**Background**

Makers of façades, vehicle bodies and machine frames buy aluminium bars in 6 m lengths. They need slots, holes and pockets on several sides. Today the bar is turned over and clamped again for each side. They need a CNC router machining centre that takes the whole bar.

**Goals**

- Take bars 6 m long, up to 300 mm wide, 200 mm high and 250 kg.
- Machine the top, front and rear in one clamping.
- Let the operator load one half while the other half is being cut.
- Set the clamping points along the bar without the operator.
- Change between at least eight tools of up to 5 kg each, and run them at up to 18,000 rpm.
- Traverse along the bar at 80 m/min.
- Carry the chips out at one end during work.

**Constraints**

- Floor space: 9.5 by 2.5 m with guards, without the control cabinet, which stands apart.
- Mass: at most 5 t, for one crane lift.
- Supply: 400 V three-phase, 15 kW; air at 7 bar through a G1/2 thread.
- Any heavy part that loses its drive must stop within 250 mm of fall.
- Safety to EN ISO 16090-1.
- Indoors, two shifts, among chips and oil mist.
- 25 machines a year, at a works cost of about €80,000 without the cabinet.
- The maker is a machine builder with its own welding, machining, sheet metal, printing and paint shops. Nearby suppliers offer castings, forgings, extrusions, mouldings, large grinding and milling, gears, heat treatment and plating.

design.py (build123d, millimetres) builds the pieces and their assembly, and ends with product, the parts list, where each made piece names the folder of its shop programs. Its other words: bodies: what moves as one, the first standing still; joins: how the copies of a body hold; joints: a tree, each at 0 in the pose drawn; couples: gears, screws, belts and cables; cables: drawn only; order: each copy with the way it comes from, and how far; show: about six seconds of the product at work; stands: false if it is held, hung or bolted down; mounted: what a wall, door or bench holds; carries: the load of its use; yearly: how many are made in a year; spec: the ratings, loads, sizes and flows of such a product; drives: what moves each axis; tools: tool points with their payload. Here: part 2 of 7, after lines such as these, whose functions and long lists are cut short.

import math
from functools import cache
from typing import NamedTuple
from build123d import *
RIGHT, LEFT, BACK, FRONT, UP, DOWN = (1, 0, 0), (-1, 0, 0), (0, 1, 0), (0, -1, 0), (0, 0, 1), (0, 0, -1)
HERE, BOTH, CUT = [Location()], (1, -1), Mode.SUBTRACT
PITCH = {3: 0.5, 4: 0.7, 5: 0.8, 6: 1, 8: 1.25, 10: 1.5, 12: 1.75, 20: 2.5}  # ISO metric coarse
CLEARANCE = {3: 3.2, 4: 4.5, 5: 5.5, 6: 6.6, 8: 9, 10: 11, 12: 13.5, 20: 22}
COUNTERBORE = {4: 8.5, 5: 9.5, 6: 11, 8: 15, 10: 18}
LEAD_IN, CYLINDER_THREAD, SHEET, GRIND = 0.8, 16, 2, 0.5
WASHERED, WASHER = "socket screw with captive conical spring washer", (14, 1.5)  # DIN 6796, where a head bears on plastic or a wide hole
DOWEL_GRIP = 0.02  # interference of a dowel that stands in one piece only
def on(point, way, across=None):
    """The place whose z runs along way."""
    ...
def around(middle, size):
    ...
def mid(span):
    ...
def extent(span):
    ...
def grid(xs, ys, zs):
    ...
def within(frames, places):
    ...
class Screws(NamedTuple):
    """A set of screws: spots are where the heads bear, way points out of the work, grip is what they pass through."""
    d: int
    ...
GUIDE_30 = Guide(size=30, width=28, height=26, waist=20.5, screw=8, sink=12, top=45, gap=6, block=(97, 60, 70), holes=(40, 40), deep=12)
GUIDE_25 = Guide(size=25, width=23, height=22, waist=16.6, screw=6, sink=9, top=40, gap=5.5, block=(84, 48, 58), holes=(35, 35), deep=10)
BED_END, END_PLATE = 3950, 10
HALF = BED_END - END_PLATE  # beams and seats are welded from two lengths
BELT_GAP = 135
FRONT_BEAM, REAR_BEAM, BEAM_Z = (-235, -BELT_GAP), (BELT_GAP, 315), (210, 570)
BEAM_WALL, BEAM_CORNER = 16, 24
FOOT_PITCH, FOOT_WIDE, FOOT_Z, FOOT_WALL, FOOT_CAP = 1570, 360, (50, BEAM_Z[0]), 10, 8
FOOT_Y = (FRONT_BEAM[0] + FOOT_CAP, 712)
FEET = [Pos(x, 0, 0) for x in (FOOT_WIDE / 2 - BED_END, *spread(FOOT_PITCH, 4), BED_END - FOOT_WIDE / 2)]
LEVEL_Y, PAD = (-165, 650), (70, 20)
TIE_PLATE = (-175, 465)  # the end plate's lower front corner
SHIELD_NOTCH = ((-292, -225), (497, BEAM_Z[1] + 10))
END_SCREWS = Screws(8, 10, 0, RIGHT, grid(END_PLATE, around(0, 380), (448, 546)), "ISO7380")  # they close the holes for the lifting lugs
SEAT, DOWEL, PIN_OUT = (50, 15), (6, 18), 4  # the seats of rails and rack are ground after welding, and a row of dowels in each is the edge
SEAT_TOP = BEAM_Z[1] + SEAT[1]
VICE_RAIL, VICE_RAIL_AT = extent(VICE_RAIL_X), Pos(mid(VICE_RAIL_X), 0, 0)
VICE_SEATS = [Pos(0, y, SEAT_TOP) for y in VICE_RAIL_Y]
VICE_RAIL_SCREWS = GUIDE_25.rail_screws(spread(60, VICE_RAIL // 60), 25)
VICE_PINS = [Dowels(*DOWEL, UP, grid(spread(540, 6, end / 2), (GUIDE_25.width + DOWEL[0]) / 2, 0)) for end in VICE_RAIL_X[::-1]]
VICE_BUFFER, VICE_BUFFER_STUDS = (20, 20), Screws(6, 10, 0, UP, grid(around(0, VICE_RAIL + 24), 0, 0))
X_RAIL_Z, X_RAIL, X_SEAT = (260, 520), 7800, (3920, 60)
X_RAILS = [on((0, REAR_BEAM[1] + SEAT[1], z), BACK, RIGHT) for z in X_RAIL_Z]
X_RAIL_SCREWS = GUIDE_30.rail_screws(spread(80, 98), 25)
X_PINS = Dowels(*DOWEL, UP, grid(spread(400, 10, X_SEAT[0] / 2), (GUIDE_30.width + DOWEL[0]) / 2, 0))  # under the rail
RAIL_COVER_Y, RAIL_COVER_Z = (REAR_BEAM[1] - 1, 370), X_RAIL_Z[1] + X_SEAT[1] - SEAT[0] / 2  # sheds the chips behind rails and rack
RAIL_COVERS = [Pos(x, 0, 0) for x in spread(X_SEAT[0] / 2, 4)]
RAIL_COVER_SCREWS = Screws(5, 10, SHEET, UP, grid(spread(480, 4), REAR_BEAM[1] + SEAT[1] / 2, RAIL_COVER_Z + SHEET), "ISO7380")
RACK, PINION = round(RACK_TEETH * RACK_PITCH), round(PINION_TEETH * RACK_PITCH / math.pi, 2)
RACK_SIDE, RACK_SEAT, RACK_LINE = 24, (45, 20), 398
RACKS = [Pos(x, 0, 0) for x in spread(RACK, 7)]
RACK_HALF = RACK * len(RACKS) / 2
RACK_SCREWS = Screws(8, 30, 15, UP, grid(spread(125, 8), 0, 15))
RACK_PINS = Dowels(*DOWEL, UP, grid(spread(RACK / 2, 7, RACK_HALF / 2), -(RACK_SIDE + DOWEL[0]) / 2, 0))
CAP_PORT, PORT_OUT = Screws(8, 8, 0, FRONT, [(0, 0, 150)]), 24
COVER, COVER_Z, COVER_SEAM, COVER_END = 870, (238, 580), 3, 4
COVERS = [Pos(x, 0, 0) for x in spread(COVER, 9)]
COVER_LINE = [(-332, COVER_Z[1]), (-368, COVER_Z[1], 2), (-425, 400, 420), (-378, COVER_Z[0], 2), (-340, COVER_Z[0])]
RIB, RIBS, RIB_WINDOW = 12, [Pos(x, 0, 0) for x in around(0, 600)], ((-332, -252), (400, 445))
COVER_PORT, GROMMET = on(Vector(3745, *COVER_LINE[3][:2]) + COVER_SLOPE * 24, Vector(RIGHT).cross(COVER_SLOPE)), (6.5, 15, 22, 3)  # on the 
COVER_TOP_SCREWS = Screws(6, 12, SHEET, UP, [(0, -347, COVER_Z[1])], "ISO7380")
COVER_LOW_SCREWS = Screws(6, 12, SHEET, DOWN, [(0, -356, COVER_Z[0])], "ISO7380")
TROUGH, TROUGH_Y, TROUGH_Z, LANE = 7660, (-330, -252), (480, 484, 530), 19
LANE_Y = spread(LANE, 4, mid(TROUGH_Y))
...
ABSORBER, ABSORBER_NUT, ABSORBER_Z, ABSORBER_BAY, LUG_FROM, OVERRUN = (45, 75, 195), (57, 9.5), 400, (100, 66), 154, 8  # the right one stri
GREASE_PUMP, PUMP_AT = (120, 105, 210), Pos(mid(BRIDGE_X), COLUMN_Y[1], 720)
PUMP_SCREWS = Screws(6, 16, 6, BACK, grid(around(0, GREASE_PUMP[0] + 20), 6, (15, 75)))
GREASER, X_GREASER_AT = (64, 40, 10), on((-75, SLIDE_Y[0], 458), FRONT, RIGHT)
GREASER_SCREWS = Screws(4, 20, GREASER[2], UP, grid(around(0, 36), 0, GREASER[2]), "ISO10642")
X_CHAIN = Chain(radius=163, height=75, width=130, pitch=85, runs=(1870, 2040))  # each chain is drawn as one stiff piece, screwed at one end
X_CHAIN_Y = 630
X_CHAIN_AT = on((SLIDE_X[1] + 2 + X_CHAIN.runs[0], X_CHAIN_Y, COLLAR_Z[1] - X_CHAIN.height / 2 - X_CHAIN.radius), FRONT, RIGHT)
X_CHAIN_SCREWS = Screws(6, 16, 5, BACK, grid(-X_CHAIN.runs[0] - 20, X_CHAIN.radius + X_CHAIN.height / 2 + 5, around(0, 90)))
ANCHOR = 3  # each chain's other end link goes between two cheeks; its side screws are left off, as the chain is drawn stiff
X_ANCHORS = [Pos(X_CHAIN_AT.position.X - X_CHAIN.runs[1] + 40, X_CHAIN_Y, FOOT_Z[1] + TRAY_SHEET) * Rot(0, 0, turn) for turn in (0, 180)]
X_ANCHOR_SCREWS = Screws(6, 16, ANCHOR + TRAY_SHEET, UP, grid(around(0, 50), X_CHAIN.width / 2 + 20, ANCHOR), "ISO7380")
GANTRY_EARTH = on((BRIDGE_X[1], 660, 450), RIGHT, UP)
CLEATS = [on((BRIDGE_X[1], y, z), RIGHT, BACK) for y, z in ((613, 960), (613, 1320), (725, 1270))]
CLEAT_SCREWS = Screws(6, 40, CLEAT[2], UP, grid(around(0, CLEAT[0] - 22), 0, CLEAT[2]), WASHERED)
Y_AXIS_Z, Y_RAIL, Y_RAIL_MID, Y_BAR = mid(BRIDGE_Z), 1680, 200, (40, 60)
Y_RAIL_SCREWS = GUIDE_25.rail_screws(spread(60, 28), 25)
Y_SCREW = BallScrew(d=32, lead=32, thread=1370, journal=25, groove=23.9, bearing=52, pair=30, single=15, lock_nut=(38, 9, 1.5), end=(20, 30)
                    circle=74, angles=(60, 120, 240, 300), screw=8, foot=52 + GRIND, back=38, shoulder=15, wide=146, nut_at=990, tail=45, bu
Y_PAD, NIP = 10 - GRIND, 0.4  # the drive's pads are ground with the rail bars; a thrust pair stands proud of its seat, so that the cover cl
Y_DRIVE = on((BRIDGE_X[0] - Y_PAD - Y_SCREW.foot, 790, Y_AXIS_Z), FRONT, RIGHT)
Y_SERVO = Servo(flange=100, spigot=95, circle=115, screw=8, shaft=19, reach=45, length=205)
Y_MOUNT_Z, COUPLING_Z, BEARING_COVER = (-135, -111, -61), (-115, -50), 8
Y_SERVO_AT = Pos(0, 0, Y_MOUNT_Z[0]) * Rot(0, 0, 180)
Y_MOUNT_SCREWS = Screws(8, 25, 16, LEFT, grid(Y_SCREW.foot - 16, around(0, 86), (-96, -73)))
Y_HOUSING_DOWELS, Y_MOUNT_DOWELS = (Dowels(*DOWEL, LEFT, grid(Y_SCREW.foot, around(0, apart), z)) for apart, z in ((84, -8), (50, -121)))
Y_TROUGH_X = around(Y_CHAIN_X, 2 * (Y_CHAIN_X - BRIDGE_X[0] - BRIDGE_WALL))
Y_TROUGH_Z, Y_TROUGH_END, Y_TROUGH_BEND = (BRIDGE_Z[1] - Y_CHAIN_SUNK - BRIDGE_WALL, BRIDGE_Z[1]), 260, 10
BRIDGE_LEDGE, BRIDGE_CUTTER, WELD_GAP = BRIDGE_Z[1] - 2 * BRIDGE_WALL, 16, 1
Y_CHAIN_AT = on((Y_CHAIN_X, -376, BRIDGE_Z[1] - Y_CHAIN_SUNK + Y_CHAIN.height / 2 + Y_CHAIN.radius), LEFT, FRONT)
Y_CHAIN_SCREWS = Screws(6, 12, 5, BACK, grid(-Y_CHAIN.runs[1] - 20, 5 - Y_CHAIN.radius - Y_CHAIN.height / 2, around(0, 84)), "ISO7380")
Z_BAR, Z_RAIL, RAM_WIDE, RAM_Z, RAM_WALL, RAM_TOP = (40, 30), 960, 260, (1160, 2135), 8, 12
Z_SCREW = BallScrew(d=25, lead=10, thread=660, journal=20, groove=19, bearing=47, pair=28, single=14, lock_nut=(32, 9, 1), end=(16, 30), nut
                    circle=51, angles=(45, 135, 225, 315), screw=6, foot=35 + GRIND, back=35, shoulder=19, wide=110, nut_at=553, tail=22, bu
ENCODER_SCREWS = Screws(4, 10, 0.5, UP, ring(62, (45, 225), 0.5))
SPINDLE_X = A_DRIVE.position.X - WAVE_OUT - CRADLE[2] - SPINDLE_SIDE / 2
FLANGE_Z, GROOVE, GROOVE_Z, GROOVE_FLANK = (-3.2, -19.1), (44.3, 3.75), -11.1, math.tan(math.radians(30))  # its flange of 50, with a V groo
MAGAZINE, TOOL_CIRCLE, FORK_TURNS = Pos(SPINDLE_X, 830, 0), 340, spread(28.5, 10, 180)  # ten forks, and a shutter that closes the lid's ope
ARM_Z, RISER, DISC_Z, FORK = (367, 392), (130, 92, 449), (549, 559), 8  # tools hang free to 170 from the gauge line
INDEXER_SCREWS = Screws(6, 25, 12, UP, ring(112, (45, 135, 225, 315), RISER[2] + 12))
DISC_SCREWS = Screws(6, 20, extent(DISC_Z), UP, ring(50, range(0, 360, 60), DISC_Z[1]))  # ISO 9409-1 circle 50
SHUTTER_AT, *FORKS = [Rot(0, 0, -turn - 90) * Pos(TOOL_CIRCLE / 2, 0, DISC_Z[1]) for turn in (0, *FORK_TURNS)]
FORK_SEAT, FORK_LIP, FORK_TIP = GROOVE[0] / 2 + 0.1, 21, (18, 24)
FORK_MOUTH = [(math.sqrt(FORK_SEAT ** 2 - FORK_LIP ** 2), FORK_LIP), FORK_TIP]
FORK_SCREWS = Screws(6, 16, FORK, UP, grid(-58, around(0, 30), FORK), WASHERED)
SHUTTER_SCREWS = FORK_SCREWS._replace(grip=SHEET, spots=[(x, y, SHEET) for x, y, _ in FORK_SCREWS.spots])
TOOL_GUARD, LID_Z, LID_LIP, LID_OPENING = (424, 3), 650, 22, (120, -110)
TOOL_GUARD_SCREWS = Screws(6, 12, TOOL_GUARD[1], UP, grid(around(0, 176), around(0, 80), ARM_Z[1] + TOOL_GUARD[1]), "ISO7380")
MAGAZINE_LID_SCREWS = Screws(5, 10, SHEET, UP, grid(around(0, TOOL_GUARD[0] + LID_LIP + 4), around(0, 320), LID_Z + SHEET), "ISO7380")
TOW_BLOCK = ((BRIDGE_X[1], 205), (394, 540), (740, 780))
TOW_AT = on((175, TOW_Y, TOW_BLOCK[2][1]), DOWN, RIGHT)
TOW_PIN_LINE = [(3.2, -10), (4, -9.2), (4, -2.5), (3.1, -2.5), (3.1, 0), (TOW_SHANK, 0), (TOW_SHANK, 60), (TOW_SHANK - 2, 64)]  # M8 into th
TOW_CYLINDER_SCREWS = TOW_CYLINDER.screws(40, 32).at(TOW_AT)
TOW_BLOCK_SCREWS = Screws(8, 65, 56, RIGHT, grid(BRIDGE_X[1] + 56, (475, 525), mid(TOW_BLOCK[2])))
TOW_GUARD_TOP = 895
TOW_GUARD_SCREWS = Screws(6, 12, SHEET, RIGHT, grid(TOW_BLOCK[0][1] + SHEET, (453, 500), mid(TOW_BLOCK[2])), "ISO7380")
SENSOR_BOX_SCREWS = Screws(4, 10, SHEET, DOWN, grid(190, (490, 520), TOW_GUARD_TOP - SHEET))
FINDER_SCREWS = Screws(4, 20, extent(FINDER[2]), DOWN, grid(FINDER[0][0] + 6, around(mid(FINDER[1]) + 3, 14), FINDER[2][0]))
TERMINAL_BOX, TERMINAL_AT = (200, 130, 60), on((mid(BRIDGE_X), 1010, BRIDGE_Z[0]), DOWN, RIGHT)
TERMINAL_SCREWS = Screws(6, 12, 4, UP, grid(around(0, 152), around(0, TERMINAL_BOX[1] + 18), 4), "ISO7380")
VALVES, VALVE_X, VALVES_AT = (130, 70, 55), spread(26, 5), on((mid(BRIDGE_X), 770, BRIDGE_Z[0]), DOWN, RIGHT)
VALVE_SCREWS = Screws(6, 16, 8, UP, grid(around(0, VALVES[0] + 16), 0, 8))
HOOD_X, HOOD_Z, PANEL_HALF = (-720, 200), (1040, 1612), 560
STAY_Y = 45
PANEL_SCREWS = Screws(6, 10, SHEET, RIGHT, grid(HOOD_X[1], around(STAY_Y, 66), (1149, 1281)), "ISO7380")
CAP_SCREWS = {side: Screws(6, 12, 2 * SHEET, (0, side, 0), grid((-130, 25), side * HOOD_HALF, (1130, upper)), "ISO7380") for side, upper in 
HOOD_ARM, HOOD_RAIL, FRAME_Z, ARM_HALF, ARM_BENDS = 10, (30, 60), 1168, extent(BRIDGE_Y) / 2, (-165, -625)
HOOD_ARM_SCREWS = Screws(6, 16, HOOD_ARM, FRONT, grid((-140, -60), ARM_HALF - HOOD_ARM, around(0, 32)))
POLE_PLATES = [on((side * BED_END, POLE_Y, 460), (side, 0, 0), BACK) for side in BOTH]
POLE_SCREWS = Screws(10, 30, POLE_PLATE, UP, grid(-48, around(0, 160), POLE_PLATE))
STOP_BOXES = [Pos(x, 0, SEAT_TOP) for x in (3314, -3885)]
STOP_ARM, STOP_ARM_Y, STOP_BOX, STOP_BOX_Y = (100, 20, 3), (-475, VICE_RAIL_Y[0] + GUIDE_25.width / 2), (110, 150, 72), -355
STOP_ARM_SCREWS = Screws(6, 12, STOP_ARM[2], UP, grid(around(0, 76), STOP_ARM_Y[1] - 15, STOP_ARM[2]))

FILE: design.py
STOP_LID_SCREWS = Screws(4, 20, 9, UP, grid(around(0, STOP_BOX[0] - 20), around(STOP_BOX_Y, STOP_BOX[1] - 20), STOP_ARM[1] + STOP_BOX[2] - 5))
BUTTON_AT, COLLAR = Pos(0, STOP_BOX_Y - 15, STOP_ARM[1] + STOP_BOX[2]), (22, 35, 9)
SOCKET_AT, SOCKET = Pos(3872, -417, 345), (98, 62, 232)
SOCKET_BRACKET_SCREWS = Screws(6, 12, 3, RIGHT, grid(BED_END + 3, -295, (300, 400)), "ISO7380")
SOCKET_SCREWS = Screws(6, 16, 3, BACK, grid(0, 3, (-45, 55)), "ISO7380")
OUTLET = Pos(-8, -SOCKET[1] - 18, -62) * Rot(150, 0, 0)
AIR_CABINET = ((-BED_END - 150, -BED_END), (-410, -215), (70, 580))
AIR_CABINET_SCREWS = Screws(6, 20, END_PLATE, RIGHT, grid(-HALF, -285, (278, 422)))
AIR_INLET, G_HALF = Vector(-BED_END - 110, AIR_CABINET[1][1], 110), 20.96  # G1/2
GUNS = [Pos(1740, -420, 10) * Rot(90, 0, 0) * Rot(0, -90, 0), Pos(STOP_BOXES[1].position.X, STOP_ARM_Y[0] + 22, SEAT_TOP - 123) * Rot(0, 0, -90)]

# Light barriers and guard hoop
POST, POST_WALL, POST_TOP_Z, BARRIER_Y, BASE_PLATE, BASE_Z = 55, 5, 1722, -780, 250, (18, 28)
POSTS = [Pos(x, BARRIER_Y, 0) * Rot(0, 0, turn) for x, turn in ((3797, 180), (450, 0), (-232, 180), (-3838, 0))]
POST_FEET = grid(around(0, BASE_PLATE - 40), around(0, BASE_PLATE - 40), 0)
GUARD, GUARD_Z, LIGHT_Z = (48, 52), (475, 1680), (570, 1645)
LIGHT_SCREWS = Screws(5, 12, SHEET + 3, RIGHT, grid(POST / 2 + SHEET + 3, 0, (LIGHT_Z[0] - 14, LIGHT_Z[1] + 14)), "ISO7380")
BARRIER_PANEL_Z = (180, 1680)  # the panel closes the gap between the two pairs of light curtains
BARRIER_PANEL_SCREWS = Screws(5, 8, SHEET, FRONT, grid([post.position.X for post in POSTS[1:3]], BARRIER_Y - POST / 2 - SHEET, (220, 930, 1640)), "ISO7380")
HOOP_TUBE, HOOP_WALL, HOOP_X, HOOP_Z, HOOP_BAR_Z, HOOP_LEG_X, HOOP_BEND = 35, 3, (-305, 260), (480, 1742), 640, 120, 70
HOOP = Pos(0, BARRIER_Y + POST / 2 + HOOP_TUBE / 2, 0)
HOOP_LEG_Z, COPE = (60, HOOP_BAR_Z - HOOP_TUBE / 2), HOOP_TUBE + 0.1
PLUG_Z = (HOOP_LEG_Z[0] - 12, HOOP_LEG_Z[0])
HOOP_CLIPS = [Pos(POSTS[2].position.X + 10, 0, z) for z in (HOOP_Z[0], HOOP_BAR_Z)]
HOOP_SCREWS = Screws(5, 8, 3, BACK, grid(0, 3 - HOOP_TUBE / 2, around(0, 60)))
HOOP_TIE, HOOP_TIE_Z = around(HOOP_LEG_X, 140), (COVER_Z[1], COVER_Z[1] + 10)
TIE_RIBS = [Pos(x, 0, 0) for x in around(HOOP_LEG_X, 100)]  # the tie ends on the cover, clear of the vices' hose arms
HOOP_TIE_SCREWS = Screws(6, 20, extent(HOOP_TIE_Z) + SHEET, UP, [(0, COVER_TOP_SCREWS.spots[0][1], HOOP_TIE_Z[1])]).at(*TIE_RIBS)
BRACE, BRACE_AT, BRACE_OUT, BRACE_UP, BRACE_ANGLE = 26, POSTS[1] * Pos(8, POST / 2, 480), 225, 195, 60


# Features

def block(xs, ys, zs, mode=Mode.ADD):
    with Locations((mid(xs), mid(ys), mid(zs))):
        Box(extent(xs), extent(ys), extent(zs), mode=mode)


def disc(d, zs, mode=Mode.ADD, at=(0, 0)):
    with Locations((*at, mid(zs))):
        Cylinder(d / 2, extent(zs), mode=mode)


def rod(d, starts, way, length, mode=Mode.ADD):
    with Locations([on(start, way) for start in starts]):
        Cylinder(d / 2, length, align=(Align.CENTER, Align.CENTER, Align.MIN), mode=mode)


def outline(*corners):
    """A closed outline; a corner's third number is its radius."""
    with BuildSketch() as sketch:
        Polygon(*[corner[:2] for corner in corners], align=None)
        for u, v, radius in (corner for corner in corners if len(corner) == 3):
            fillet(sketch.vertices().sort_by_distance((u, v, 0))[0], radius)
    return sketch.sketch


def oblong(us, vs, radius=0, wall=0):
    """A rectangle with round corners; with a wall, the section of a tube."""
    with BuildSketch() as sketch:
        with Locations((mid(us), mid(vs))):
            RectangleRounded(extent(us), extent(vs), radius) if radius else Rectangle(extent(us), extent(vs))
            if wall:
                RectangleRounded(extent(us) - 2 * wall, extent(vs) - 2 * wall, radius - wall, mode=CUT)
    return sketch.sketch


def octagon(side, corner):
    with BuildSketch() as sketch:
        Rectangle(side, side)
        chamfer(sketch.vertices(), corner)
    return sketch.sketch


def hexagon(flats):
    with BuildSketch() as sketch:
        RegularPolygon(flats / 2, 6, major_radius=False)
    return sketch.sketch


def bent(line, thick):
    """The section of bent sheet that lies to the left of a line; a corner's third number is its inside radius."""
    points = [Vector(*corner[:2]) for corner in line]
    ways = [(b - a).normalized() for a, b in zip(points, points[1:])]
    near, far = [], []
    for corner, point, before, after in zip(line, points, ways[:1] + ways, ways + ways[-1:]):
        other = point + Vector(-before.Y - after.Y, before.X + after.X) * (thick / (1 + before.dot(after)))
        left = before.cross(after).Z > 0
        near.append((point.X, point.Y, *[r + thick * left for r in corner[2:]]))
        far.append((other.X, other.Y, *[r + thick * (not left) for r in corner[2:]]))
    return outline(*near, *far[::-1])


def prism(sketch, axis, span, mode=Mode.ADD):
    """Extrudes a sketch drawn in (y, z), (x, z) or (x, y) over a span of the third axis."""
    plane = {"X": Plane.YZ.offset(min(span)), "Y": Plane.XZ.offset(-max(span)), "Z": Plane.XY.offset(min(span))}[axis]
    extrude(plane * sketch, amount=extent(span), dir=plane.z_dir, mode=mode)


def turned(*corners, mode=Mode.ADD):
    """Revolves an outline of (radius, z) about z."""
    revolve(Plane.XZ * outline(*corners), Axis.Z, mode=mode)


def seat(d, mouth, floor, at=(0, 0)):
    """A bore along z with a lead-in at its mouth."""
    with BuildPart() as bore:
        turned((0, mouth), (d / 2 + LEAD_IN, mouth), (d / 2, mouth + math.copysign(LEAD_IN, floor - mouth)), (d / 2, floor), (0, floor))
    with Locations(at):
        add(bore.part, mode=CUT)


def clear(screws, sunk=0, d=None):
    """Clearance holes, counterbored as deep as sunk."""
    r = (d or CLEARANCE[screws.d]) / 2
    mouth = [(0, 0), (r, 0)]
    if sunk:
        wide = (WASHER[0] + 1 if screws.kind == WASHERED else COUNTERBORE[screws.d]) / 2
        mouth = [(0, sunk), (wide, sunk), (wide, 0), (r, 0)]
    if screws.kind == "ISO10642":
        mouth = [(0, 0), (1.12 * screws.d, 0), (r, r - 1.12 * screws.d)]
    with BuildPart() as hole:
        turned(*mouth, (r, -screws.grip), (0, -screws.grip))
    with Locations(screws.places()):
        add(hole.part, mode=CUT)


def blind(d, mouths, way, depth):
    """Plain drilled holes with the drill's point."""
    with BuildPart() as hole:
        turned((0, 0), (d / 2, 0), (d / 2, depth), (0, depth + 0.3 * d))
    with Locations([on(mouth, way) for mouth in mouths]):
        add(hole.part, mode=CUT)


def thread_depth(screws):
    return math.ceil(screws.length - screws.grip + 1.5 * PITCH[screws.d])


def tap(screws, through=0):
    """Tapped holes for a set of screws: through a wall of that thickness, or blind with the tap drill's point."""
    r, core, top = screws.d / 2, round(screws.d - PITCH[screws.d] + 0.01, 1) / 2, -screws.grip
    end = top - (through or thread_depth(screws))
    floor = end - math.ceil(2 * PITCH[screws.d])
    with BuildPart() as hole:
        turned((0, top), (r, top), (r, end), *([(0, end)] if through else [(core, end), (core, floor), (0, floor - 0.6 * core)]))
    with Locations(screws.places()):
        add(hole.part, mode=CUT)


def ream(dowels, side, frame=Location(), through=0, tight=0):
    """Reamed holes with a lead-in, on the side of the joint that the dowels' way points to (1) or on the other (-1)."""
    r, depth = (dowels.d - tight) / 2, through or dowels.length / 2 + 0.5
    with BuildPart() as hole:
        turned((0, 0), (r + LEAD_IN, 0), (r, LEAD_IN), (r, depth), (0, depth + 0.6 * r * (not through)))
    with Locations([frame * on(spot, Vector(dowels.way) * side) for spot in dowels.spots]):
        add(hole.part, mode=CUT)


def key(shaft, zs, mode=Mode.ADD):
    """A parallel key to DIN 6885 on the +y side of a shaft, or its way in a hub."""
    wide, proud = (5, 2) if shaft <= 17 else (8, 3)
    block(around(0, wide), (0, shaft / 2 + proud + 0.3 * (mode == CUT)), zs, mode)


# Bed

def bed_beam(ys):
    with BuildPart() as beam:
        prism(oblong(ys, BEAM_Z, BEAM_CORNER, BEAM_WALL), "X", (0, HALF))
    return beam.part


def make_front_beam():
    return bed_beam(FRONT_BEAM)


def make_rear_beam():
    return bed_beam(REAR_BEAM)


def make_box_foot():
    with BuildPart() as foot:
        prism(oblong(around(0, FOOT_WIDE), FOOT_Z, 16, FOOT_WALL), "Y", FOOT_Y)
        rod(CLEARANCE[20], grid(0, LEVEL_Y, FOOT_Z[0]), UP, FOOT_WALL, CUT)
        trays = [Pos(x, 0, 0) for x in around(0, FOOT_PITCH)] + [FEET[-1].inverse() * TRAYS[-1]]
        tap(TRAY_SCREWS.at(*trays), FOOT_WALL)
        tap(INLET_SCREWS, FOOT_WALL)
        tap(EARTH_SCREWS.at(BED_EARTH), FOOT_WALL)
    return foot.part


def make_foot_cap():
    with BuildPart() as cap:
        prism(oblong(around(0, FOOT_WIDE), FOOT_Z, 16), "Y", (0, FOOT_CAP))
    return cap.part


def make_air_cap():
    with BuildPart() as cap:
        add(make_foot_cap())
        tap(CAP_PORT, FOOT_CAP)
    return cap.part


def make_foot_pad():
    with BuildPart() as pad:
        prism(oblong(around(0, PAD[0]), around(0, PAD[0]), 6), "Z", (0, PAD[1]))
        disc(20, (0, PAD[1]), CUT)  # M20 for the levelling foot
    return pad.part


def make_bed_tie():
    with BuildPart() as tie:
        prism(oblong(around(0, 160), (400, 480), 12, 6), "Y", (-BELT_GAP, BELT_GAP))
        disc(9, (400, 406), CUT)  # vent
    return tie.part


def make_slider_bed():
    with BuildPart() as bed:
        block(around(0, 2600), (-BELT_GAP, BELT_GAP), (-4, 0))
    return bed.part


def make_return_skid():
    with BuildPart() as skid:
        prism(oblong(around(0, SKID[0]), (FOOT_Z[1], FOOT_Z[1] + SKID[1]), 6, SKID[2]), "Y", around(0, DRUM_WIDE))
    return skid.part


def make_chip_skirt():
    with BuildPart() as skirt:
        block((0, HALF), around(0, SKIRT[0]), (0, SKIRT[1]))
    return skirt.part


def vice_rail_seat(xs, pins):
    with BuildPart() as bar:
        block(xs, around(0, SEAT[0]), (-SEAT[1], 0))
        ream(pins, -1, through=SEAT[1], tight=DOWEL_GRIP)
        for screws in (VICE_RAIL_SCREWS.at(VICE_RAIL_AT), VICE_BUFFER_STUDS.at(VICE_RAIL_AT), STOP_ARM_SCREWS.at(*within([VICE_SEATS[0].inverse()], STOP_BOXES))):
            tap(screws, SEAT[1])
    return bar.part


def make_vice_rail_seat():
    return vice_rail_seat((0, HALF), VICE_PINS[0])


def make_left_vice_rail_seat():
    return vice_rail_seat((-HALF, 0), VICE_PINS[1])


def make_x_rail_seat():
    xs, edge = (0, X_SEAT[0]), SEAT[0] / 2
    with BuildPart() as bar:
        block(xs, (edge - X_SEAT[1], edge), (-SEAT[1], 0))
        ream(X_PINS, -1, through=SEAT[1], tight=DOWEL_GRIP)
        tap(X_RAIL_SCREWS, SEAT[1])
        tap(RAIL_COVER_SCREWS.at(*within([X_RAILS[1].inverse()], RAIL_COVERS)))
    return bar.part


def make_x_rail_cover():
    with BuildPart() as cover:
        prism(oblong(around(0, X_SEAT[0] / 2 - 1), RAIL_COVER_Y, 2), "Z", (RAIL_COVER_Z, RAIL_COVER_Z + SHEET))
        clear(RAIL_COVER_SCREWS, d=6.5)
    return cover.part


def make_rack_seat():
    with BuildPart() as bar:
        block((0, RACK_HALF), around(0, RACK_SEAT[0]), (-RACK_SEAT[1], 0))
        ream(RACK_PINS, -1, through=RACK_SEAT[1], tight=DOWEL_GRIP)
        tap(RACK_SCREWS.at(*RACKS), RACK_SEAT[1])
    return bar.part


def make_end_shield():
    with BuildPart() as shield:
        prism(outline((-BELT_GAP, BEAM_Z[0]), (-BELT_GAP, TIE_PLATE[1]), TIE_PLATE, (TIE_PLATE[0], BEAM_Z[1]), (-310, BEAM_Z[1], 15), (-340, 420, 200), (-335, BEAM_Z[0], 15)), "X", (0, END_PLATE))
        prism(oblong(*SHIELD_NOTCH, 4), "X", (0, END_PLATE), CUT)
        tap(END_SCREWS, END_PLATE)
        tap(CHEEK_SCREWS.at(Pos(-HALF, 0, 0) * HEAD_DRUM * CHEEKS[1]), END_PLATE)
        tap(SOCKET_BRACKET_SCREWS.at(Pos(-HALF, 0, 0)), END_PLATE)
        clear(AIR_CABINET_SCREWS.at(Pos(BED_END, 0, 0)))
    return shield.part


def make_end_plate():
    to_plate = Pos(-HALF, 0, 0)
    with BuildPart() as plate:
        prism(outline(TIE_PLATE, (BELT_GAP, TIE_PLATE[1], 6), (BELT_GAP, BEAM_Z[0]), (REAR_BEAM[1], BEAM_Z[0]), (REAR_BEAM[1], SEAT_TOP, 12), (TIE_PLATE[0], SEAT_TOP)), "X", (0, END_PLATE))
        tap(CHEEK_SCREWS.at(to_plate * HEAD_DRUM * CHEEKS[0]), END_PLATE)
        tap(END_SCREWS, END_PLATE)
        tap(TORQUE_SCREWS.at(to_plate * HEAD_DRUM), END_PLATE)
        tap(POLE_SCREWS.at(to_plate * POLE_PLATES[0]), END_PLATE)
    return plate.part


def make_cover_rib():
    low, high, under = COVER_Z[0] + SHEET, COVER_Z[1] - SHEET, TROUGH_Z[0]
    with BuildPart() as rib:
        prism(outline((FRONT_BEAM[0], low), (FRONT_BEAM[0], under), (-335, under, 4), (-335, high), (-360, high), (-392, 450), (-392, 330), (-370, low)), "X", around(0, RIB))
        prism(oblong(*RIB_WINDOW, 6), "X", around(0, RIB), CUT)  # for hoses and cables
        for screws in (COVER_TOP_SCREWS, COVER_LOW_SCREWS, TROUGH_SCREWS):
            tap(screws)
    return rib.part


def make_front_cover():
    with BuildPart() as cover:
        prism(bent(COVER_LINE, SHEET), "X", around(0, COVER - COVER_SEAM))
        clear(COVER_TOP_SCREWS.at(*RIBS), d=7.5)
        clear(COVER_LOW_SCREWS.at(*RIBS), d=7.5)
    return cover.part


def make_middle_cover():
    with BuildPart() as cover:
        add(make_front_cover())
        clear(COVER_TOP_SCREWS.at(*TIE_RIBS), d=7.5)
    return cover.part


def make_right_cover():
    with BuildPart() as cover:
        add(make_front_cover())
        with Locations(COVERS[-1].inverse() * COVER_PORT):
            Cylinder(GROMMET[1] / 2, 4 * SHEET, mode=CUT)
    return cover.part


def make_cover_end():
    with BuildPart() as end:
        prism(outline(*[(y, z, *[r + SHEET for r in radius]) for y, z, *radius in COVER_LINE]), "X", around(0, COVER_END))
    return end.part


def make_buffer_lug():
    root, zs = REAR_BEAM[1] - mid(SLIDE_Y), (LUG_FROM, LUG_FROM + PLATE)
    with BuildPart() as lug:
        prism(outline((root, -70), (48, -42, 20), (48, 42, 20), (root, 70)), "Z", zs)
        disc(ABSORBER[0] + 0.6, zs, CUT)
    return lug.part


def cam_bar(length):
    with BuildPart() as bar:
        block(around(0, length), (REAR_BEAM[1], SLIDE_Y[0] - LIMIT_SCREWS.grip - 3), around(0, CAM))
    return bar.part


def make_limit_flag():
    return cam_bar(SLOW_DOWN + CAM_OVER)


def make_zone_cam():
    return cam_bar(ZONE_CAM)


def make_chain_tray():
    low, high = FOOT_Z[1], FOOT_Z[1] + TRAY_HIGH
    with BuildPart() as tray:
        prism(bent([(TRAY_Y[0], high), (TRAY_Y[0], low, 3), (TRAY_Y[1], low, 3), (TRAY_Y[1], high)], TRAY_SHEET), "X", around(0, FOOT_PITCH - 2))
        clear(TRAY_SCREWS, d=7.5)
        clear(X_ANCHOR_SCREWS.at(*X_ANCHORS))
    return tray.part


def make_x_chain_anchor():
    cheek = X_CHAIN.width / 2 + 1
    with BuildPart() as anchor:
        prism(bent([(cheek, 68), (cheek, 0, ANCHOR), (cheek + 30, 0)], ANCHOR), "X", around(0, 80))
        rod(CLEARANCE[6], grid(around(0, 40), cheek, 1 + X_CHAIN.height / 2), BACK, ANCHOR, CUT)
        clear(X_ANCHOR_SCREWS)
    return anchor.part


# Chip conveyor

def make_drum_cheek():
    with BuildPart() as cheek:
        prism(bent([(-DRUM_OUT, 66), (-DRUM_OUT, 0, 16), (66, 0)], CHEEK), "Z", around(0, 124))
        prism(outline((-DRUM_OUT, -62), (66, -62, 55), (66, 62, 55), (-DRUM_OUT, 62)), "Y", (0, 66), Mode.INTERSECT)
        rod(DRUM_SHAFT + 5, [(0, 0, 0)], BACK, CHEEK, CUT)
        tap(DRUM_BEARING_SCREWS.at(DRUM_BEARING), CHEEK)
        clear(CHEEK_SCREWS)
    return cheek.part


def make_drum_shell():
    r, bore, end = DRUM / 2, DRUM / 2 - DRUM_WALL, DRUM_WIDE / 2
    with BuildPart() as shell:
        turned((bore, -end), (r - CROWN, -end), (r, -end / 3), (r, end / 3), (r - CROWN, end), (bore, end))
    return shell.part


def make_drum_disc():
    with BuildPart() as web:
        rod(DRUM - 2 * DRUM_WALL - 0.2, [(0, -4, 0)], BACK, 8)
        rod(DRUM_SHAFT + 0.2, [(0, -4, 0)], BACK, 8, CUT)
        rod(9, [(32, -4, 0)], BACK, 8, CUT)  # vent
    return web.part


def make_head_shaft():
    with BuildPart() as shaft:
        rod(DRUM_SHAFT, [(0, -SHAFT_END, 0)], BACK, SHAFT_END + GEAR_Y[1])
        with BuildSketch(Plane.XY.offset(KEY_FLOOR)):  # keyway to DIN 6885
            with Locations((0, mid(GEAR_Y))):
                SlotOverall(DRUM_KEY[1], DRUM_KEY[0], rotation=90)
        extrude(amount=DRUM_KEY[0], mode=CUT)
    return shaft.part


def make_tail_shaft():
    with BuildPart() as shaft:
        rod(DRUM_SHAFT, [(0, -SHAFT_END, 0)], BACK, 2 * SHAFT_END)
    return shaft.part


# End stops

def make_stop_deck():
    (x, y, _), right = STOP_CYLINDER_AT.position, STOP_GUIDE_X[1] + 6
    with BuildPart() as deck:
        prism(oblong((x - 30, right), (-65, STOP_ROOT), 8), "Z", DECK_Z)
        prism(oblong(around(0, STOP_PLATE + 2), (-STOP_STEM / 2 - 2, 2 * STOP_ROOT), 2), "Z", DECK_Z, CUT)
        disc(STOP_CYLINDER.rod + 2, DECK_Z, CUT, (x, y))
        clear(STOP_CYLINDER_SCREWS)
        clear(DECK_SCREWS)
    return deck.part


def make_stop_guide():
    with BuildPart() as guide:
        block(STOP_GUIDE_X, (-35, STOP_ROOT), (DECK_Z[0] - STOP_RAIL - 10, DECK_Z[0]))
        tap(STOP_RAIL_SCREWS.at(STOP_RAIL_AT), extent(STOP_GUIDE_X))
        tap(DECK_SCREWS)
    return guide.part


def make_end_stop():
    (low, neck, top), (front, rear), stem = STOP_Z, STOP_HEAD, STOP_STEM / 2
    with BuildPart() as stop:
        prism(outline((-stem, low, 4), (stem, low, 4), (stem, neck, 18), (rear, neck, 18), (rear, top, 22), (front, top, 22), (front, neck, 18), (-stem, neck, 18)), "X", around(0, STOP_PLATE))
        clear(STOP_BLOCK_SCREWS)
    return stop.part


def make_stop_lug():
    x, y, z = STOP_ROD_SCREWS.spots[0]
    with BuildPart() as lug:
        prism(outline((-STOP_PLATE / 2, y - 13), (-STOP_PLATE / 2, y + 13), (x - 14, y + 13, 8), (x - 14, y - 13, 8)), "Z", (z - STOP_ROD_SCREWS.grip, z))
        clear(STOP_ROD_SCREWS)
    return lug.part

# Vices

def make_vice_beam():
    with BuildPart() as beam:
        block(BASE_X, VICE_Y, (VICE_Z, BASE_TOP))
        block(WEB_X, VICE_Y, (BASE_TOP, WEB_TOP))
        for screws in (VICE_BLOCK_SCREWS, YOKE_SCREWS, VICE_VALVE_SCREWS):
            clear(screws)
        for screws in (SUPPORT_SCREWS, JAW_RAIL_SCREWS, FIXED_JAW_SCREWS):
            tap(screws)
        for screws in (LOCK_PLATE_SCREWS, HOSE_ARM_SCREWS):
            tap(screws, BASE_TOP - VICE_Z)
        rod(9, VICE_PORTS, UP, BASE_TOP - VICE_Z, CUT)
    return beam.part


def make_hose_arm():
    (front, web, rear), (low, top) = HOSE_ARM_Y, HOSE_ARM_Z
    with BuildPart() as arm:
        prism(bent([(front, low), (web, low, HOSE_ARM), (web, top - HOSE_ARM, HOSE_ARM), (rear, top - HOSE_ARM)], HOSE_ARM), "X", HOSE_ARM_X)
        prism(oblong(HOSE_SLOT, (front - 10, LANE_Y[-1] + 4), 3), "Z", (low, low + HOSE_ARM), CUT)
        rod(CLEARANCE[4], grid(around(mid(HOSE_SLOT), 72), LANE_Y, low), UP, HOSE_ARM, CUT)  # for the chain's end link, from either side and in any lane
        clear(HOSE_ARM_SCREWS)
    return arm.part


def make_lock_plate():
    zs = (VICE_Z - LOCK_PLATE, VICE_Z)
    with BuildPart() as plate:
        prism(oblong((BASE_X[0], LOCK_X[1]), around(LOCK_Y, 94), 4), "Z", zs)
        prism(oblong((BASE_X[0] - 10, LOCK_X[0]), around(LOCK_Y, GUIDE_25.block[1] + 2), 2), "Z", zs, CUT)
        clear(LOCK_SCREWS)
        clear(LOCK_PLATE_SCREWS)
    return plate.part


def make_support_strip():
    with BuildPart() as strip:
        block(SUPPORT_X, (VICE_Y[0], VICE_Y[1] - 2), (WEB_TOP, SUPPORT_TOP))
        clear(SUPPORT_SCREWS, sunk=10, d=7.5)
    return strip.part


def make_draw_bar():
    neck = BAR_Z[1] - SLOT_NECK[1]
    with BuildPart() as bar:
        block(BAR_X, BAR_Y, BAR_Z)
        block(around(mid(BAR_X), SLOT_NECK[0]), BAR_Y, (neck, BAR_Z[1]), CUT)  # T-slot 10 to DIN 650
        block(around(mid(BAR_X), SLOT_ROOM[0]), BAR_Y, (SLOT_FLOOR, neck), CUT)
        steps, r, mouth = [k * JAW_STEP for k in JAW_STEPS], JAW_PIN[0] / 2 + 0.1, SLOT_NECK[0] / 2 - 0.1
        with BuildPart(mode=Mode.PRIVATE) as hole:
            turned((0, 0), (mouth, 0), (r, r - mouth), (r, -JAW_LIFT), (0, -JAW_LIFT - 0.6 * r))
        with Locations(grid(mid(BAR_X), [JAW_PIN_AT.position.Y + y for y in steps], SLOT_FLOOR)):
            add(hole.part, mode=CUT)
        blind(2.5, grid(BAR_X[1] - 5, [JAW_Y[0] + y for y in steps], BAR_Z[1]), DOWN, 0.5)  # a mark for the jaw's heel at each step
        clear(DRAW_BAR_SCREWS)
        tap(DRAG_SCREWS)
    return bar.part


def make_fixed_jaw():
    with BuildPart() as jaw:
        block(POST_X, POST_Y, (BAR_Z[0], POST_TOP))
        block((-1, POST_X[1]), (POST_Y[1], TOW_Y + 20), (BAR_Z[0], LUG_TOP))  # the lug that the tow pin drops into
        disc(TOW_PIN + 0.5, (BAR_Z[0], LUG_TOP), CUT, (TOW_X, TOW_Y))
        clear(FIXED_JAW_SCREWS, sunk=10)
        tap(PAD_SCREWS.at(*FIXED_PADS))
    return jaw.part


def make_moving_jaw():
    (x, y, z), (low, toe, waist, top) = JAW_BOLT_AT.position, JAW_Z
    with BuildPart() as jaw:
        block(BAR_X, (JAW_Y[0], JAW_Y[2]), (low, toe))
        block(BAR_X, JAW_Y[:2], (toe, waist))
        block((BAR_X[1] - JAW_HEAD, BAR_X[1]), JAW_Y[:2], (waist, top))
        block(around(x, SLOT_NECK[0] - 0.3), (JAW_Y[0], y - 12), (low - 5, low))  # tongue
        blind(JAW_BOLT + 0.2, [(x, y, low)], UP, z + BOLT_TOP + 3 - low)
        blind(JAW_PIN[0] + 0.1, [(x, JAW_PIN_AT.position.Y, low)], UP, JAW_PIN_AT.position.Z + JAW_PIN[1] - low)
        tap(LEVER_STUD, extent(BAR_X) / 2)
        tap(TALL_PAD_SCREWS.at(MOVING_PAD))
    return jaw.part


def make_jaw_bolt():
    """The lever's cone bears on the upper side of the countersink and draws the head up against the T-slot's lips"""
    r, pilot, mouth = JAW_BOLT / 2, DIMPLE[0] / 2, DIMPLE[1] / 2
    with BuildPart() as dimple:
        turned((0, r), (mouth, r), (pilot, r + pilot - mouth), (pilot, -r), (0, -r))
    with BuildPart() as bolt:
        turned((0, -BOLT_HEAD[2]), *JAW_BOLT_LINE, (0, BOLT_TOP))
        block(around(0, BOLT_HEAD[1]), around(0, BOLT_HEAD[0] + 2), (-BOLT_HEAD[2], BOLT_TOP), Mode.INTERSECT)  # flats keep it from turning in the slot
        with Locations(on((0, 0, LEVER_Z - DRAW), RIGHT, BACK)):
            add(dimple.part, mode=CUT)
    return bolt.part


def jaw_pad(size, screws):
    with BuildPart() as pad:
        block(around(0, size[0]), around(0, size[1]), (0, size[2]))
        clear(screws, sunk=size[2] - screws.grip)
    return pad.part


def make_jaw_pad():
    return jaw_pad(JAW_PAD, PAD_SCREWS)


def make_moving_jaw_pad():
    return jaw_pad(TALL_PAD, TALL_PAD_SCREWS)


def make_cylinder_yoke():
    left, right, low = BASE_X[0], mid(BAR_X) + YOKE_HALF, JAW_AXIS_Z - YOKE_HALF
    with BuildPart() as yoke:
        prism(outline((left, VICE_Z), (left, VICE_Z - 28), (2, low), (right, low), (right, VICE_Z)), "Y", (0, YOKE))
        block((left, left + YOKE_FOOT[0]), (YOKE, YOKE_FOOT[1]), (VICE_Z - YOKE_FOOT[2], VICE_Z))
        rod(JAW_CYLINDER.rod + 2, [JAW_CYLINDER_AT.position], BACK, YOKE, CUT)
        clear(JAW_CYLINDER_SCREWS)
        tap(YOKE_SCREWS)
    return yoke.part


def make_drag_bracket():
    low, knee = JAW_AXIS_Z - 30, BAR_Z[0] - DRAG_SCREWS.grip
    with BuildPart() as bracket:
        prism(outline((DRAG_Y[0], BAR_Z[0]), (DRAG_Y[0], low), (DRAG_Y[1], low), (DRAG_Y[1], knee, 10.5), (DRAG_Y[2], knee), (DRAG_Y[2], BAR_Z[0])), "X", BAR_X)
        clear(JAW_ROD_SCREWS, sunk=10)
        clear(DRAG_SCREWS)
    return bracket.part


# Gantry

def slide_blank():
    with BuildPart() as plate:
        prism(oblong(SLIDE_X, SLIDE_Z), "Y", SLIDE_Y)
        rod(REDUCER_PORT, [X_DRIVE.position], FRONT, PLATE, CUT)  # room round the reducer's nose, to set the mesh
        prism(oblong(around(SLIDE_X[1], 2 * ABSORBER_BAY[0]), around(ABSORBER_Z, ABSORBER_BAY[1]), 12), "Y", SLIDE_Y, CUT)
    return plate.part


def make_slide_plate():
    with BuildPart() as plate:
        add(slide_blank())
        for zs in ((SLIDE_Z[0], X_RAIL_Z[0] + GUIDE_30.block[1] / 2), (X_RAIL_Z[1] - GUIDE_30.block[1] / 2 - 1, SLIDE_Z[1])):  # milled after welding; the lower ledge rests on its blocks
            block(SLIDE_X, (SLIDE_Y[0], BLOCK_FACE), zs, CUT)
        rod(9, [X_GREASER_AT.position], BACK, PLATE, CUT)
        clear(X_BLOCK_SCREWS.at(*X_RAILS), sunk=4)
        for screws in (PINION_GUARD_SCREWS.at(X_DRIVE), LIMIT_SCREWS.at(*LIMITS), GREASER_SCREWS.at(X_GREASER_AT)):
            tap(screws)
        for screws in (REDUCER_SCREWS.at(X_DRIVE), LIMIT_GLAND.at(*LIMITS)):
            tap(screws, PLATE)
    return plate.part


def make_pinion_guard():
    r, foot, end = REDUCER_PORT / 2, PLATE + PINION_GUARD_SCREWS.grip, PINION_Z[1] + 16
    with BuildPart() as guard:
        disc(2 * r + 6, (PLATE, end))
        prism(oblong(around(0, 2 * r + 42), around(0, 20), 6), "Z", (PLATE, foot))
        disc(2 * r, (PLATE, end - 3), CUT)
        block(around(0, 3 * r), (PINION / 2 - 11, 2 * r), (PINION_Z[0] - 2, end), CUT)  # passes the rack
        rod(4.5, [GREASE_NOZZLE], RIGHT, 20, CUT)
        clear(PINION_GUARD_SCREWS)
    return guard.part


def make_column_base():
    left, heel = BRIDGE_X[0] - 12, COLUMN_Y[1] + 12
    with BuildPart() as base:
        prism(outline((left, SLIDE_Y[1]), (SLIDE_X[1] - 12, SLIDE_Y[1]), (BRIDGE_X[1] + 12, heel, 20), (left, heel, 20)), "Z", COLUMN_BASE_Z)
        disc(25, COLUMN_BASE_Z, CUT, (mid(BRIDGE_X), mid(COLUMN_Y)))  # vent
    return base.part


def make_column_collar():
    eave, heel = REAR_BEAM[1] + 7, COLUMN_Y[1] + 30
    with BuildPart() as collar:
        prism(outline((SLIDE_X[0], eave), (SLIDE_X[1], eave), (SLIDE_X[1], heel, 15), (BRIDGE_X[0] - 30, heel, 20), (SLIDE_X[0], SLIDE_Y[1] + 20, 20)), "Z", COLLAR_Z)
        prism(oblong(around(mid(BRIDGE_X), extent(BRIDGE_X) + 2), (COLUMN_Y[0], COLUMN_Y[1] + 2), COLUMN_CORNER), "Z", COLLAR_Z, CUT)
        prism(oblong((BRIDGE_X[1] - 30, SLIDE_X[1] - 42), (X_CHAIN_Y - 82, X_CHAIN_Y + 40), 10), "Z", COLLAR_Z, CUT)  # the cables' way up the column
        tap(X_CHAIN_SCREWS.at(X_CHAIN_AT))
    return collar.part


def make_gantry_column():
    with BuildPart() as column:
        prism(oblong(BRIDGE_X, COLUMN_Y, COLUMN_CORNER, COLUMN_WALL), "Z", (COLUMN_BASE_Z[1], BRIDGE_Z[0]))
        for screws in (TOW_BLOCK_SCREWS, CLEAT_SCREWS.at(CLEATS[0]), EARTH_SCREWS.at(GANTRY_EARTH), PUMP_SCREWS.at(PUMP_AT)):
            tap(screws, COLUMN_WALL)
    return column.part


def bridge_blank():
    with BuildPart() as tube:
        prism(oblong(BRIDGE_X, BRIDGE_Z, 16, BRIDGE_WALL), "Y", BRIDGE_Y)
    return tube.part


def trough_window():
    """The corners of the opening in the bridge's top; it runs out at the front end, and over the left wall to leave a ledge for the weld."""
    left, right, front, rear = BRIDGE_X[0] - BRIDGE_CUTTER, Y_TROUGH_X[1] + WELD_GAP, BRIDGE_Y[0] - BRIDGE_CUTTER, Y_TROUGH_END
    return [(x, y, BRIDGE_CUTTER / 2) for x, y in ((left, front), (right, front), (right, rear), (left, rear))]


def make_bridge():
    with BuildPart() as bridge:
        add(bridge_blank())
        prism(outline(*trough_window()), "Z", (BRIDGE_LEDGE, BRIDGE_Z[1]), CUT)
        for screws in (Y_SCREW.fixed_screws(), Y_SCREW.float_screws(), Y_MOUNT_SCREWS):
            tap(screws.at(Y_DRIVE), Y_PAD + BRIDGE_WALL)
        for screws in (TERMINAL_SCREWS.at(TERMINAL_AT), VALVE_SCREWS.at(VALVES_AT), CLEAT_SCREWS.at(*CLEATS[1:])):
            tap(screws, BRIDGE_WALL)
    return bridge.part


def make_y_chain_trough():
    (left, right), (low, high), knee, inset = Y_TROUGH_X, Y_TROUGH_Z, Y_TROUGH_BEND + BRIDGE_WALL, BRIDGE_WALL + WELD_GAP
    with BuildPart() as trough:
        prism(bent([(left, high), (left, low, Y_TROUGH_BEND), (right, low, Y_TROUGH_BEND), (right, high)], BRIDGE_WALL), "Y", (BRIDGE_Y[0], Y_TROUGH_END - knee))
        prism(bent([(0, low), (Y_TROUGH_END, low, Y_TROUGH_BEND), (Y_TROUGH_END, high)], BRIDGE_WALL), "X", (left + knee, right - knee))
        for xs in ((left, left + BRIDGE_WALL), (right - BRIDGE_WALL, right)):  # above the bends the three walls run on, and their corners are welded shut
            block(xs, (0, Y_TROUGH_END - inset), (low + knee, high))
        block((left + inset, right - inset), (Y_TROUGH_END - BRIDGE_WALL, Y_TROUGH_END), (low + knee, high))
        tap(Y_CHAIN_SCREWS.at(Y_CHAIN_AT), BRIDGE_WALL)
    return trough.part


def bridge_cap(side):
    with BuildPart() as cap:
        prism(oblong((-160, BRIDGE_X[1] + 12), (1100, BRIDGE_Z[1] + 12), 15), "Y", (0, BRIDGE_CAP))
        tap(CAP_SCREWS[side].at(Pos(0, BRIDGE_CAP / 2 - side * (ARM_HALF + BRIDGE_CAP / 2), 0)), BRIDGE_CAP)
        tap(HOOD_ARM_SCREWS.at(Pos(0, -ARM_HALF, FRAME_Z)), BRIDGE_CAP)
    return cap.part


def make_bridge_cap():
    return bridge_cap(-1)


def make_rear_bridge_cap():
    with BuildPart() as cap:
        add(bridge_cap(1))
        prism(oblong((-200, BRIDGE_X[0] - 6), (Y_AXIS_Z - 78, Y_AXIS_Z + 55), 6), "Y", (0, BRIDGE_CAP), CUT)  # the Y motor goes in and out here
    return cap.part


def y_pad(zs, *screw_sets):
    with BuildPart() as pad:
        block((Y_SCREW.foot, Y_SCREW.foot + Y_PAD), around(0, Y_SCREW.wide), zs)
        for screws in screw_sets:
            tap(screws, Y_PAD)
    return pad.part


def make_y_drive_pad():
    with BuildPart() as pad:
        add(y_pad((Y_MOUNT_Z[0], Y_SCREW.shoulder), Y_SCREW.fixed_screws(), Y_MOUNT_SCREWS))
        for dowels in (Y_HOUSING_DOWELS, Y_MOUNT_DOWELS):
            ream(dowels, -1, through=Y_PAD)
    return pad.part


def make_y_float_pad():
    return y_pad((Y_SCREW.thread, Y_SCREW.thread + Y_SCREW.tail), Y_SCREW.float_screws())


def make_y_rail_bar():
    with BuildPart() as bar:
        block(around(0, Y_RAIL), around(0, Y_BAR[0]), (-Y_BAR[1], 0))
        tap(Y_RAIL_SCREWS)
    return bar.part


def make_hood_stay():
    with BuildPart() as stay:
        prism(oblong((BRIDGE_X[1], HOOD_X[1] - SHEET), around(STAY_Y, 100), 10, 6), "Z", (1120, 1400))
        tap(PANEL_SCREWS, 6)
    return stay.part


def make_magazine_arm():
    root, (left, right) = COLUMN_Y[1] - MAGAZINE.position.Y, around(mid(BRIDGE_X) - SPINDLE_X, extent(BRIDGE_X) - 2 * COLUMN_CORNER)
    with BuildPart() as arm:
        prism(outline((left, root), (right, root), (right - 60, 195, 60), (200, 195, 60), (-105, 75, 30), (-105, -75, 30), (110, -75, 30), (240, 60, 20), (left, 60, 20)), "Z", ARM_Z)
        disc(RISER[1], ARM_Z, CUT)
        tap(TOOL_GUARD_SCREWS)
    return arm.part


def make_magazine_riser():
    with BuildPart() as riser:
        disc(RISER[0], (ARM_Z[1], RISER[2]))
        disc(RISER[1], (ARM_Z[1], RISER[2]), CUT)
        tap(INDEXER_SCREWS)
    return riser.part


def make_tool_guard():
    """Floor and side walls round the stored cutters."""
    half, low, sheet = TOOL_GUARD[0] / 2, ARM_Z[1], TOOL_GUARD[1]
    wall = [(half, low, sheet), (half, LID_Z - sheet, sheet), (half + LID_LIP, LID_Z - sheet)]
    with BuildPart() as guard:
        prism(bent([(-x, *rest) for x, *rest in wall[::-1]] + wall, sheet), "Y", around(0, 2 * half - 12))
        disc(RISER[0] + 14, (low, low + sheet), CUT)
        clear(TOOL_GUARD_SCREWS, d=7.5)
        tap(MAGAZINE_LID_SCREWS, sheet)
    return guard.part


def make_magazine_lid():
    """Roof, front and back; what chips get in leave under its skirts."""
    half, low, top = TOOL_GUARD[0] / 2, ARM_Z[1] + 25, LID_Z + SHEET
    with BuildPart() as lid:
        prism(bent([(half, low), (half, top, SHEET), (-half, top, SHEET), (-half, low)], SHEET), "X", around(0, 2 * (half + LID_LIP)))
        prism(oblong(around(0, LID_OPENING[0]), (-2 * half, LID_OPENING[1]), 20), "Z", (low, top), CUT)
        clear(MAGAZINE_LID_SCREWS, d=6.5)
    return lid.part


def make_magazine_shutter():
    root, face, top, half = -70, 26, LID_Z - 1 - DISC_Z[1], LID_OPENING[0] / 2 + 3
    with BuildPart() as shutter:
        prism(bent([(root, 0), (face, 0, SHEET), (face, top, SHEET), (root, top)], SHEET), "Y", (-half, half))
        for side in BOTH:
            block((root, face), (side * 28, side * half), (0, FORK + 2), CUT)
            prism(outline(*[(root, side * half), (root, side * (half - 15)), (root + 30, side * half)][::side]), "Z", (top - SHEET, top), CUT)  # clears the spindle at the next fork
        clear(SHUTTER_SCREWS)
        rod(16, [(x, y, top) for x, y, _ in SHUTTER_SCREWS.spots], DOWN, SHEET, CUT)  # for the driver
    return shutter.part


def make_magazine_disc():
    with BuildPart() as wheel:
        disc(TOOL_CIRCLE - 80, DISC_Z)
        disc(31.8, DISC_Z, CUT)
        clear(DISC_SCREWS)
        tap(FORK_SCREWS.at(SHUTTER_AT, *FORKS), extent(DISC_Z))
    return wheel.part


def fork_mouth(wider):
    (x, y), (tip, spread_to) = FORK_MOUTH
    slope = (spread_to - y) / (tip - x)
    side = [(u, y + (u - x) * slope + wider * math.hypot(1, slope)) for u in (0, tip + 2)]
    return outline(*[(u, -v) for u, v in side], *side[::-1])


def fork_blank():
    with BuildPart() as fork:
        edge = [(-70, 24, 1), (-50, 29, 10), (FORK_TIP[0], 29, 1)]
        prism(outline(*[(x, -y, r) for x, y, r in edge], *edge[::-1]), "Z", (0, FORK))
        disc(2 * FORK_SEAT, (0, FORK), CUT)
        prism(fork_mouth(0), "Z", (0, FORK), CUT)
        for side in BOTH:
            prism(oblong((-44, 0), (side * (FORK_LIP - 6), side * FORK_LIP), 2), "Z", (0, FORK), CUT)
        clear(FORK_SCREWS)
    return fork.part


def make_tool_fork():
    """Its two arms spring over an ISO 7388-1 size 30 holder, and its bevelled edge fills the V groove."""
    (low, high), bevel = around(FORK / 2, GROOVE[1]), (FORK - GROOVE[1]) / 2 / GROOVE_FLANK
    with BuildPart() as fork:
        add(fork_blank())
        for edge, face in ((low, 0), (high, FORK)):
            turned((0, edge), (FORK_SEAT, edge), (FORK_SEAT + bevel, face), (0, face), mode=CUT)
            loft([Pos(0, 0, edge) * fork_mouth(0), Pos(0, 0, face) * fork_mouth(bevel)], ruled=True, mode=CUT)
    return fork.part


def make_tow_block():
    with BuildPart() as guide:
        block(*TOW_BLOCK)
        seat(TOW_PIN, TOW_BLOCK[2][1], TOW_BLOCK[2][0], tuple(TOW_AT.position)[:2])
        clear(TOW_CYLINDER_SCREWS, sunk=10)
        clear(TOW_BLOCK_SCREWS, sunk=15)
        tap(TOW_GUARD_SCREWS)
        tap(FINDER_SCREWS)
    return guide.part


def make_tow_pin():
    with BuildPart() as pin:
        turned((0, TOW_PIN_LINE[0][1]), *TOW_PIN_LINE, (0, TOW_PIN_LINE[-1][1]))
    return pin.part


def make_tow_guard():
    face = TOW_BLOCK[0][1] + SHEET
    with BuildPart() as guard:
        prism(bent([(face, TOW_BLOCK[2][0] - 5), (face, TOW_GUARD_TOP, 2), (face - 55, TOW_GUARD_TOP)], SHEET), "Y", (TOW_Y, TOW_BLOCK[1][1]))
        clear(TOW_GUARD_SCREWS)
        clear(SENSOR_BOX_SCREWS)
    return guard.part


# Ball screw housings

def fixed_housing(s, cover):
    with BuildPart() as housing:
        block((-s.bearing / 2 - 8, s.foot), around(0, s.wide), (NIP - s.pair, s.shoulder))
        seat(s.bearing, NIP - s.pair, 0)
        disc(s.bearing - 7, (0, s.shoulder), CUT)
        clear(s.fixed_screws(), sunk=40)
        tap(s.cover_screws(cover))
    return housing.part


def float_housing(s):
    with BuildPart() as housing:
        block((-s.bearing / 2 - 8, s.foot), around(0, s.wide), (0, s.tail))
        seat(s.bearing, 0, s.single + 0.5)
        disc(s.bearing - 7, (0, s.tail), CUT)
        clear(s.float_screws().at(Pos(0, 0, -s.thread)), sunk=40)
    return housing.part


def nut_housing(s):
    home, length = Pos(0, 0, -s.nut_at), extent(s.nut_span())
    with BuildPart() as housing:
        block((-s.back, s.nut[0] / 2 + 8), around(0, s.wide), (0, length))
        seat(s.nut[0] + 0.5, 0, length)
        for screws in (s.flange_screws(), s.saddle_screws(), *s.buffers()):
            tap(screws.at(home))
    return housing.part


def make_y_fixed_housing():
    with BuildPart() as housing:
        add(fixed_housing(Y_SCREW, BEARING_COVER))
        ream(Y_HOUSING_DOWELS, 1)
    return housing.part


def make_y_float_housing():
    return float_housing(Y_SCREW)


def make_y_nut_housing():
    return nut_housing(Y_SCREW)


def make_z_fixed_housing():
    return fixed_housing(Z_SCREW, RAM_TOP)


def make_z_float_housing():
    with BuildPart() as housing:
        add(float_housing(Z_SCREW))
        tap(ENCODER_SCREWS.at(Pos(0, 0, Z_SCREW.tail)))
    return housing.part


def make_z_nut_housing():
    return nut_housing(Z_SCREW)


def make_y_bearing_cover():
    zs, side = (-Y_SCREW.pair - BEARING_COVER, -Y_SCREW.pair), around(0, Y_SCREW.bearing + 18)
    with BuildPart() as cover:
        prism(oblong(side, side, 6), "Z", zs)
        disc(Y_SCREW.bearing - 7, zs, CUT)
        clear(Y_SCREW.cover_screws(BEARING_COVER))
    return cover.part


def make_y_motor_bracket():
    with BuildPart() as bracket:
        block((-Y_SCREW.foot, Y_SCREW.foot), around(0, 110), Y_MOUNT_Z[:2])
        block((Y_SCREW.foot - Y_MOUNT_SCREWS.grip, Y_SCREW.foot), around(0, 110), Y_MOUNT_Z[1:])
        seat(Y_SERVO.spigot, Y_MOUNT_Z[0], Y_MOUNT_Z[0] + 4)
        disc(70, Y_MOUNT_Z[:2], CUT)
        tap(Y_SERVO.screws(25).at(Y_SERVO_AT))
        clear(Y_MOUNT_SCREWS)
        ream(Y_MOUNT_DOWELS, 1)
    return bracket.part
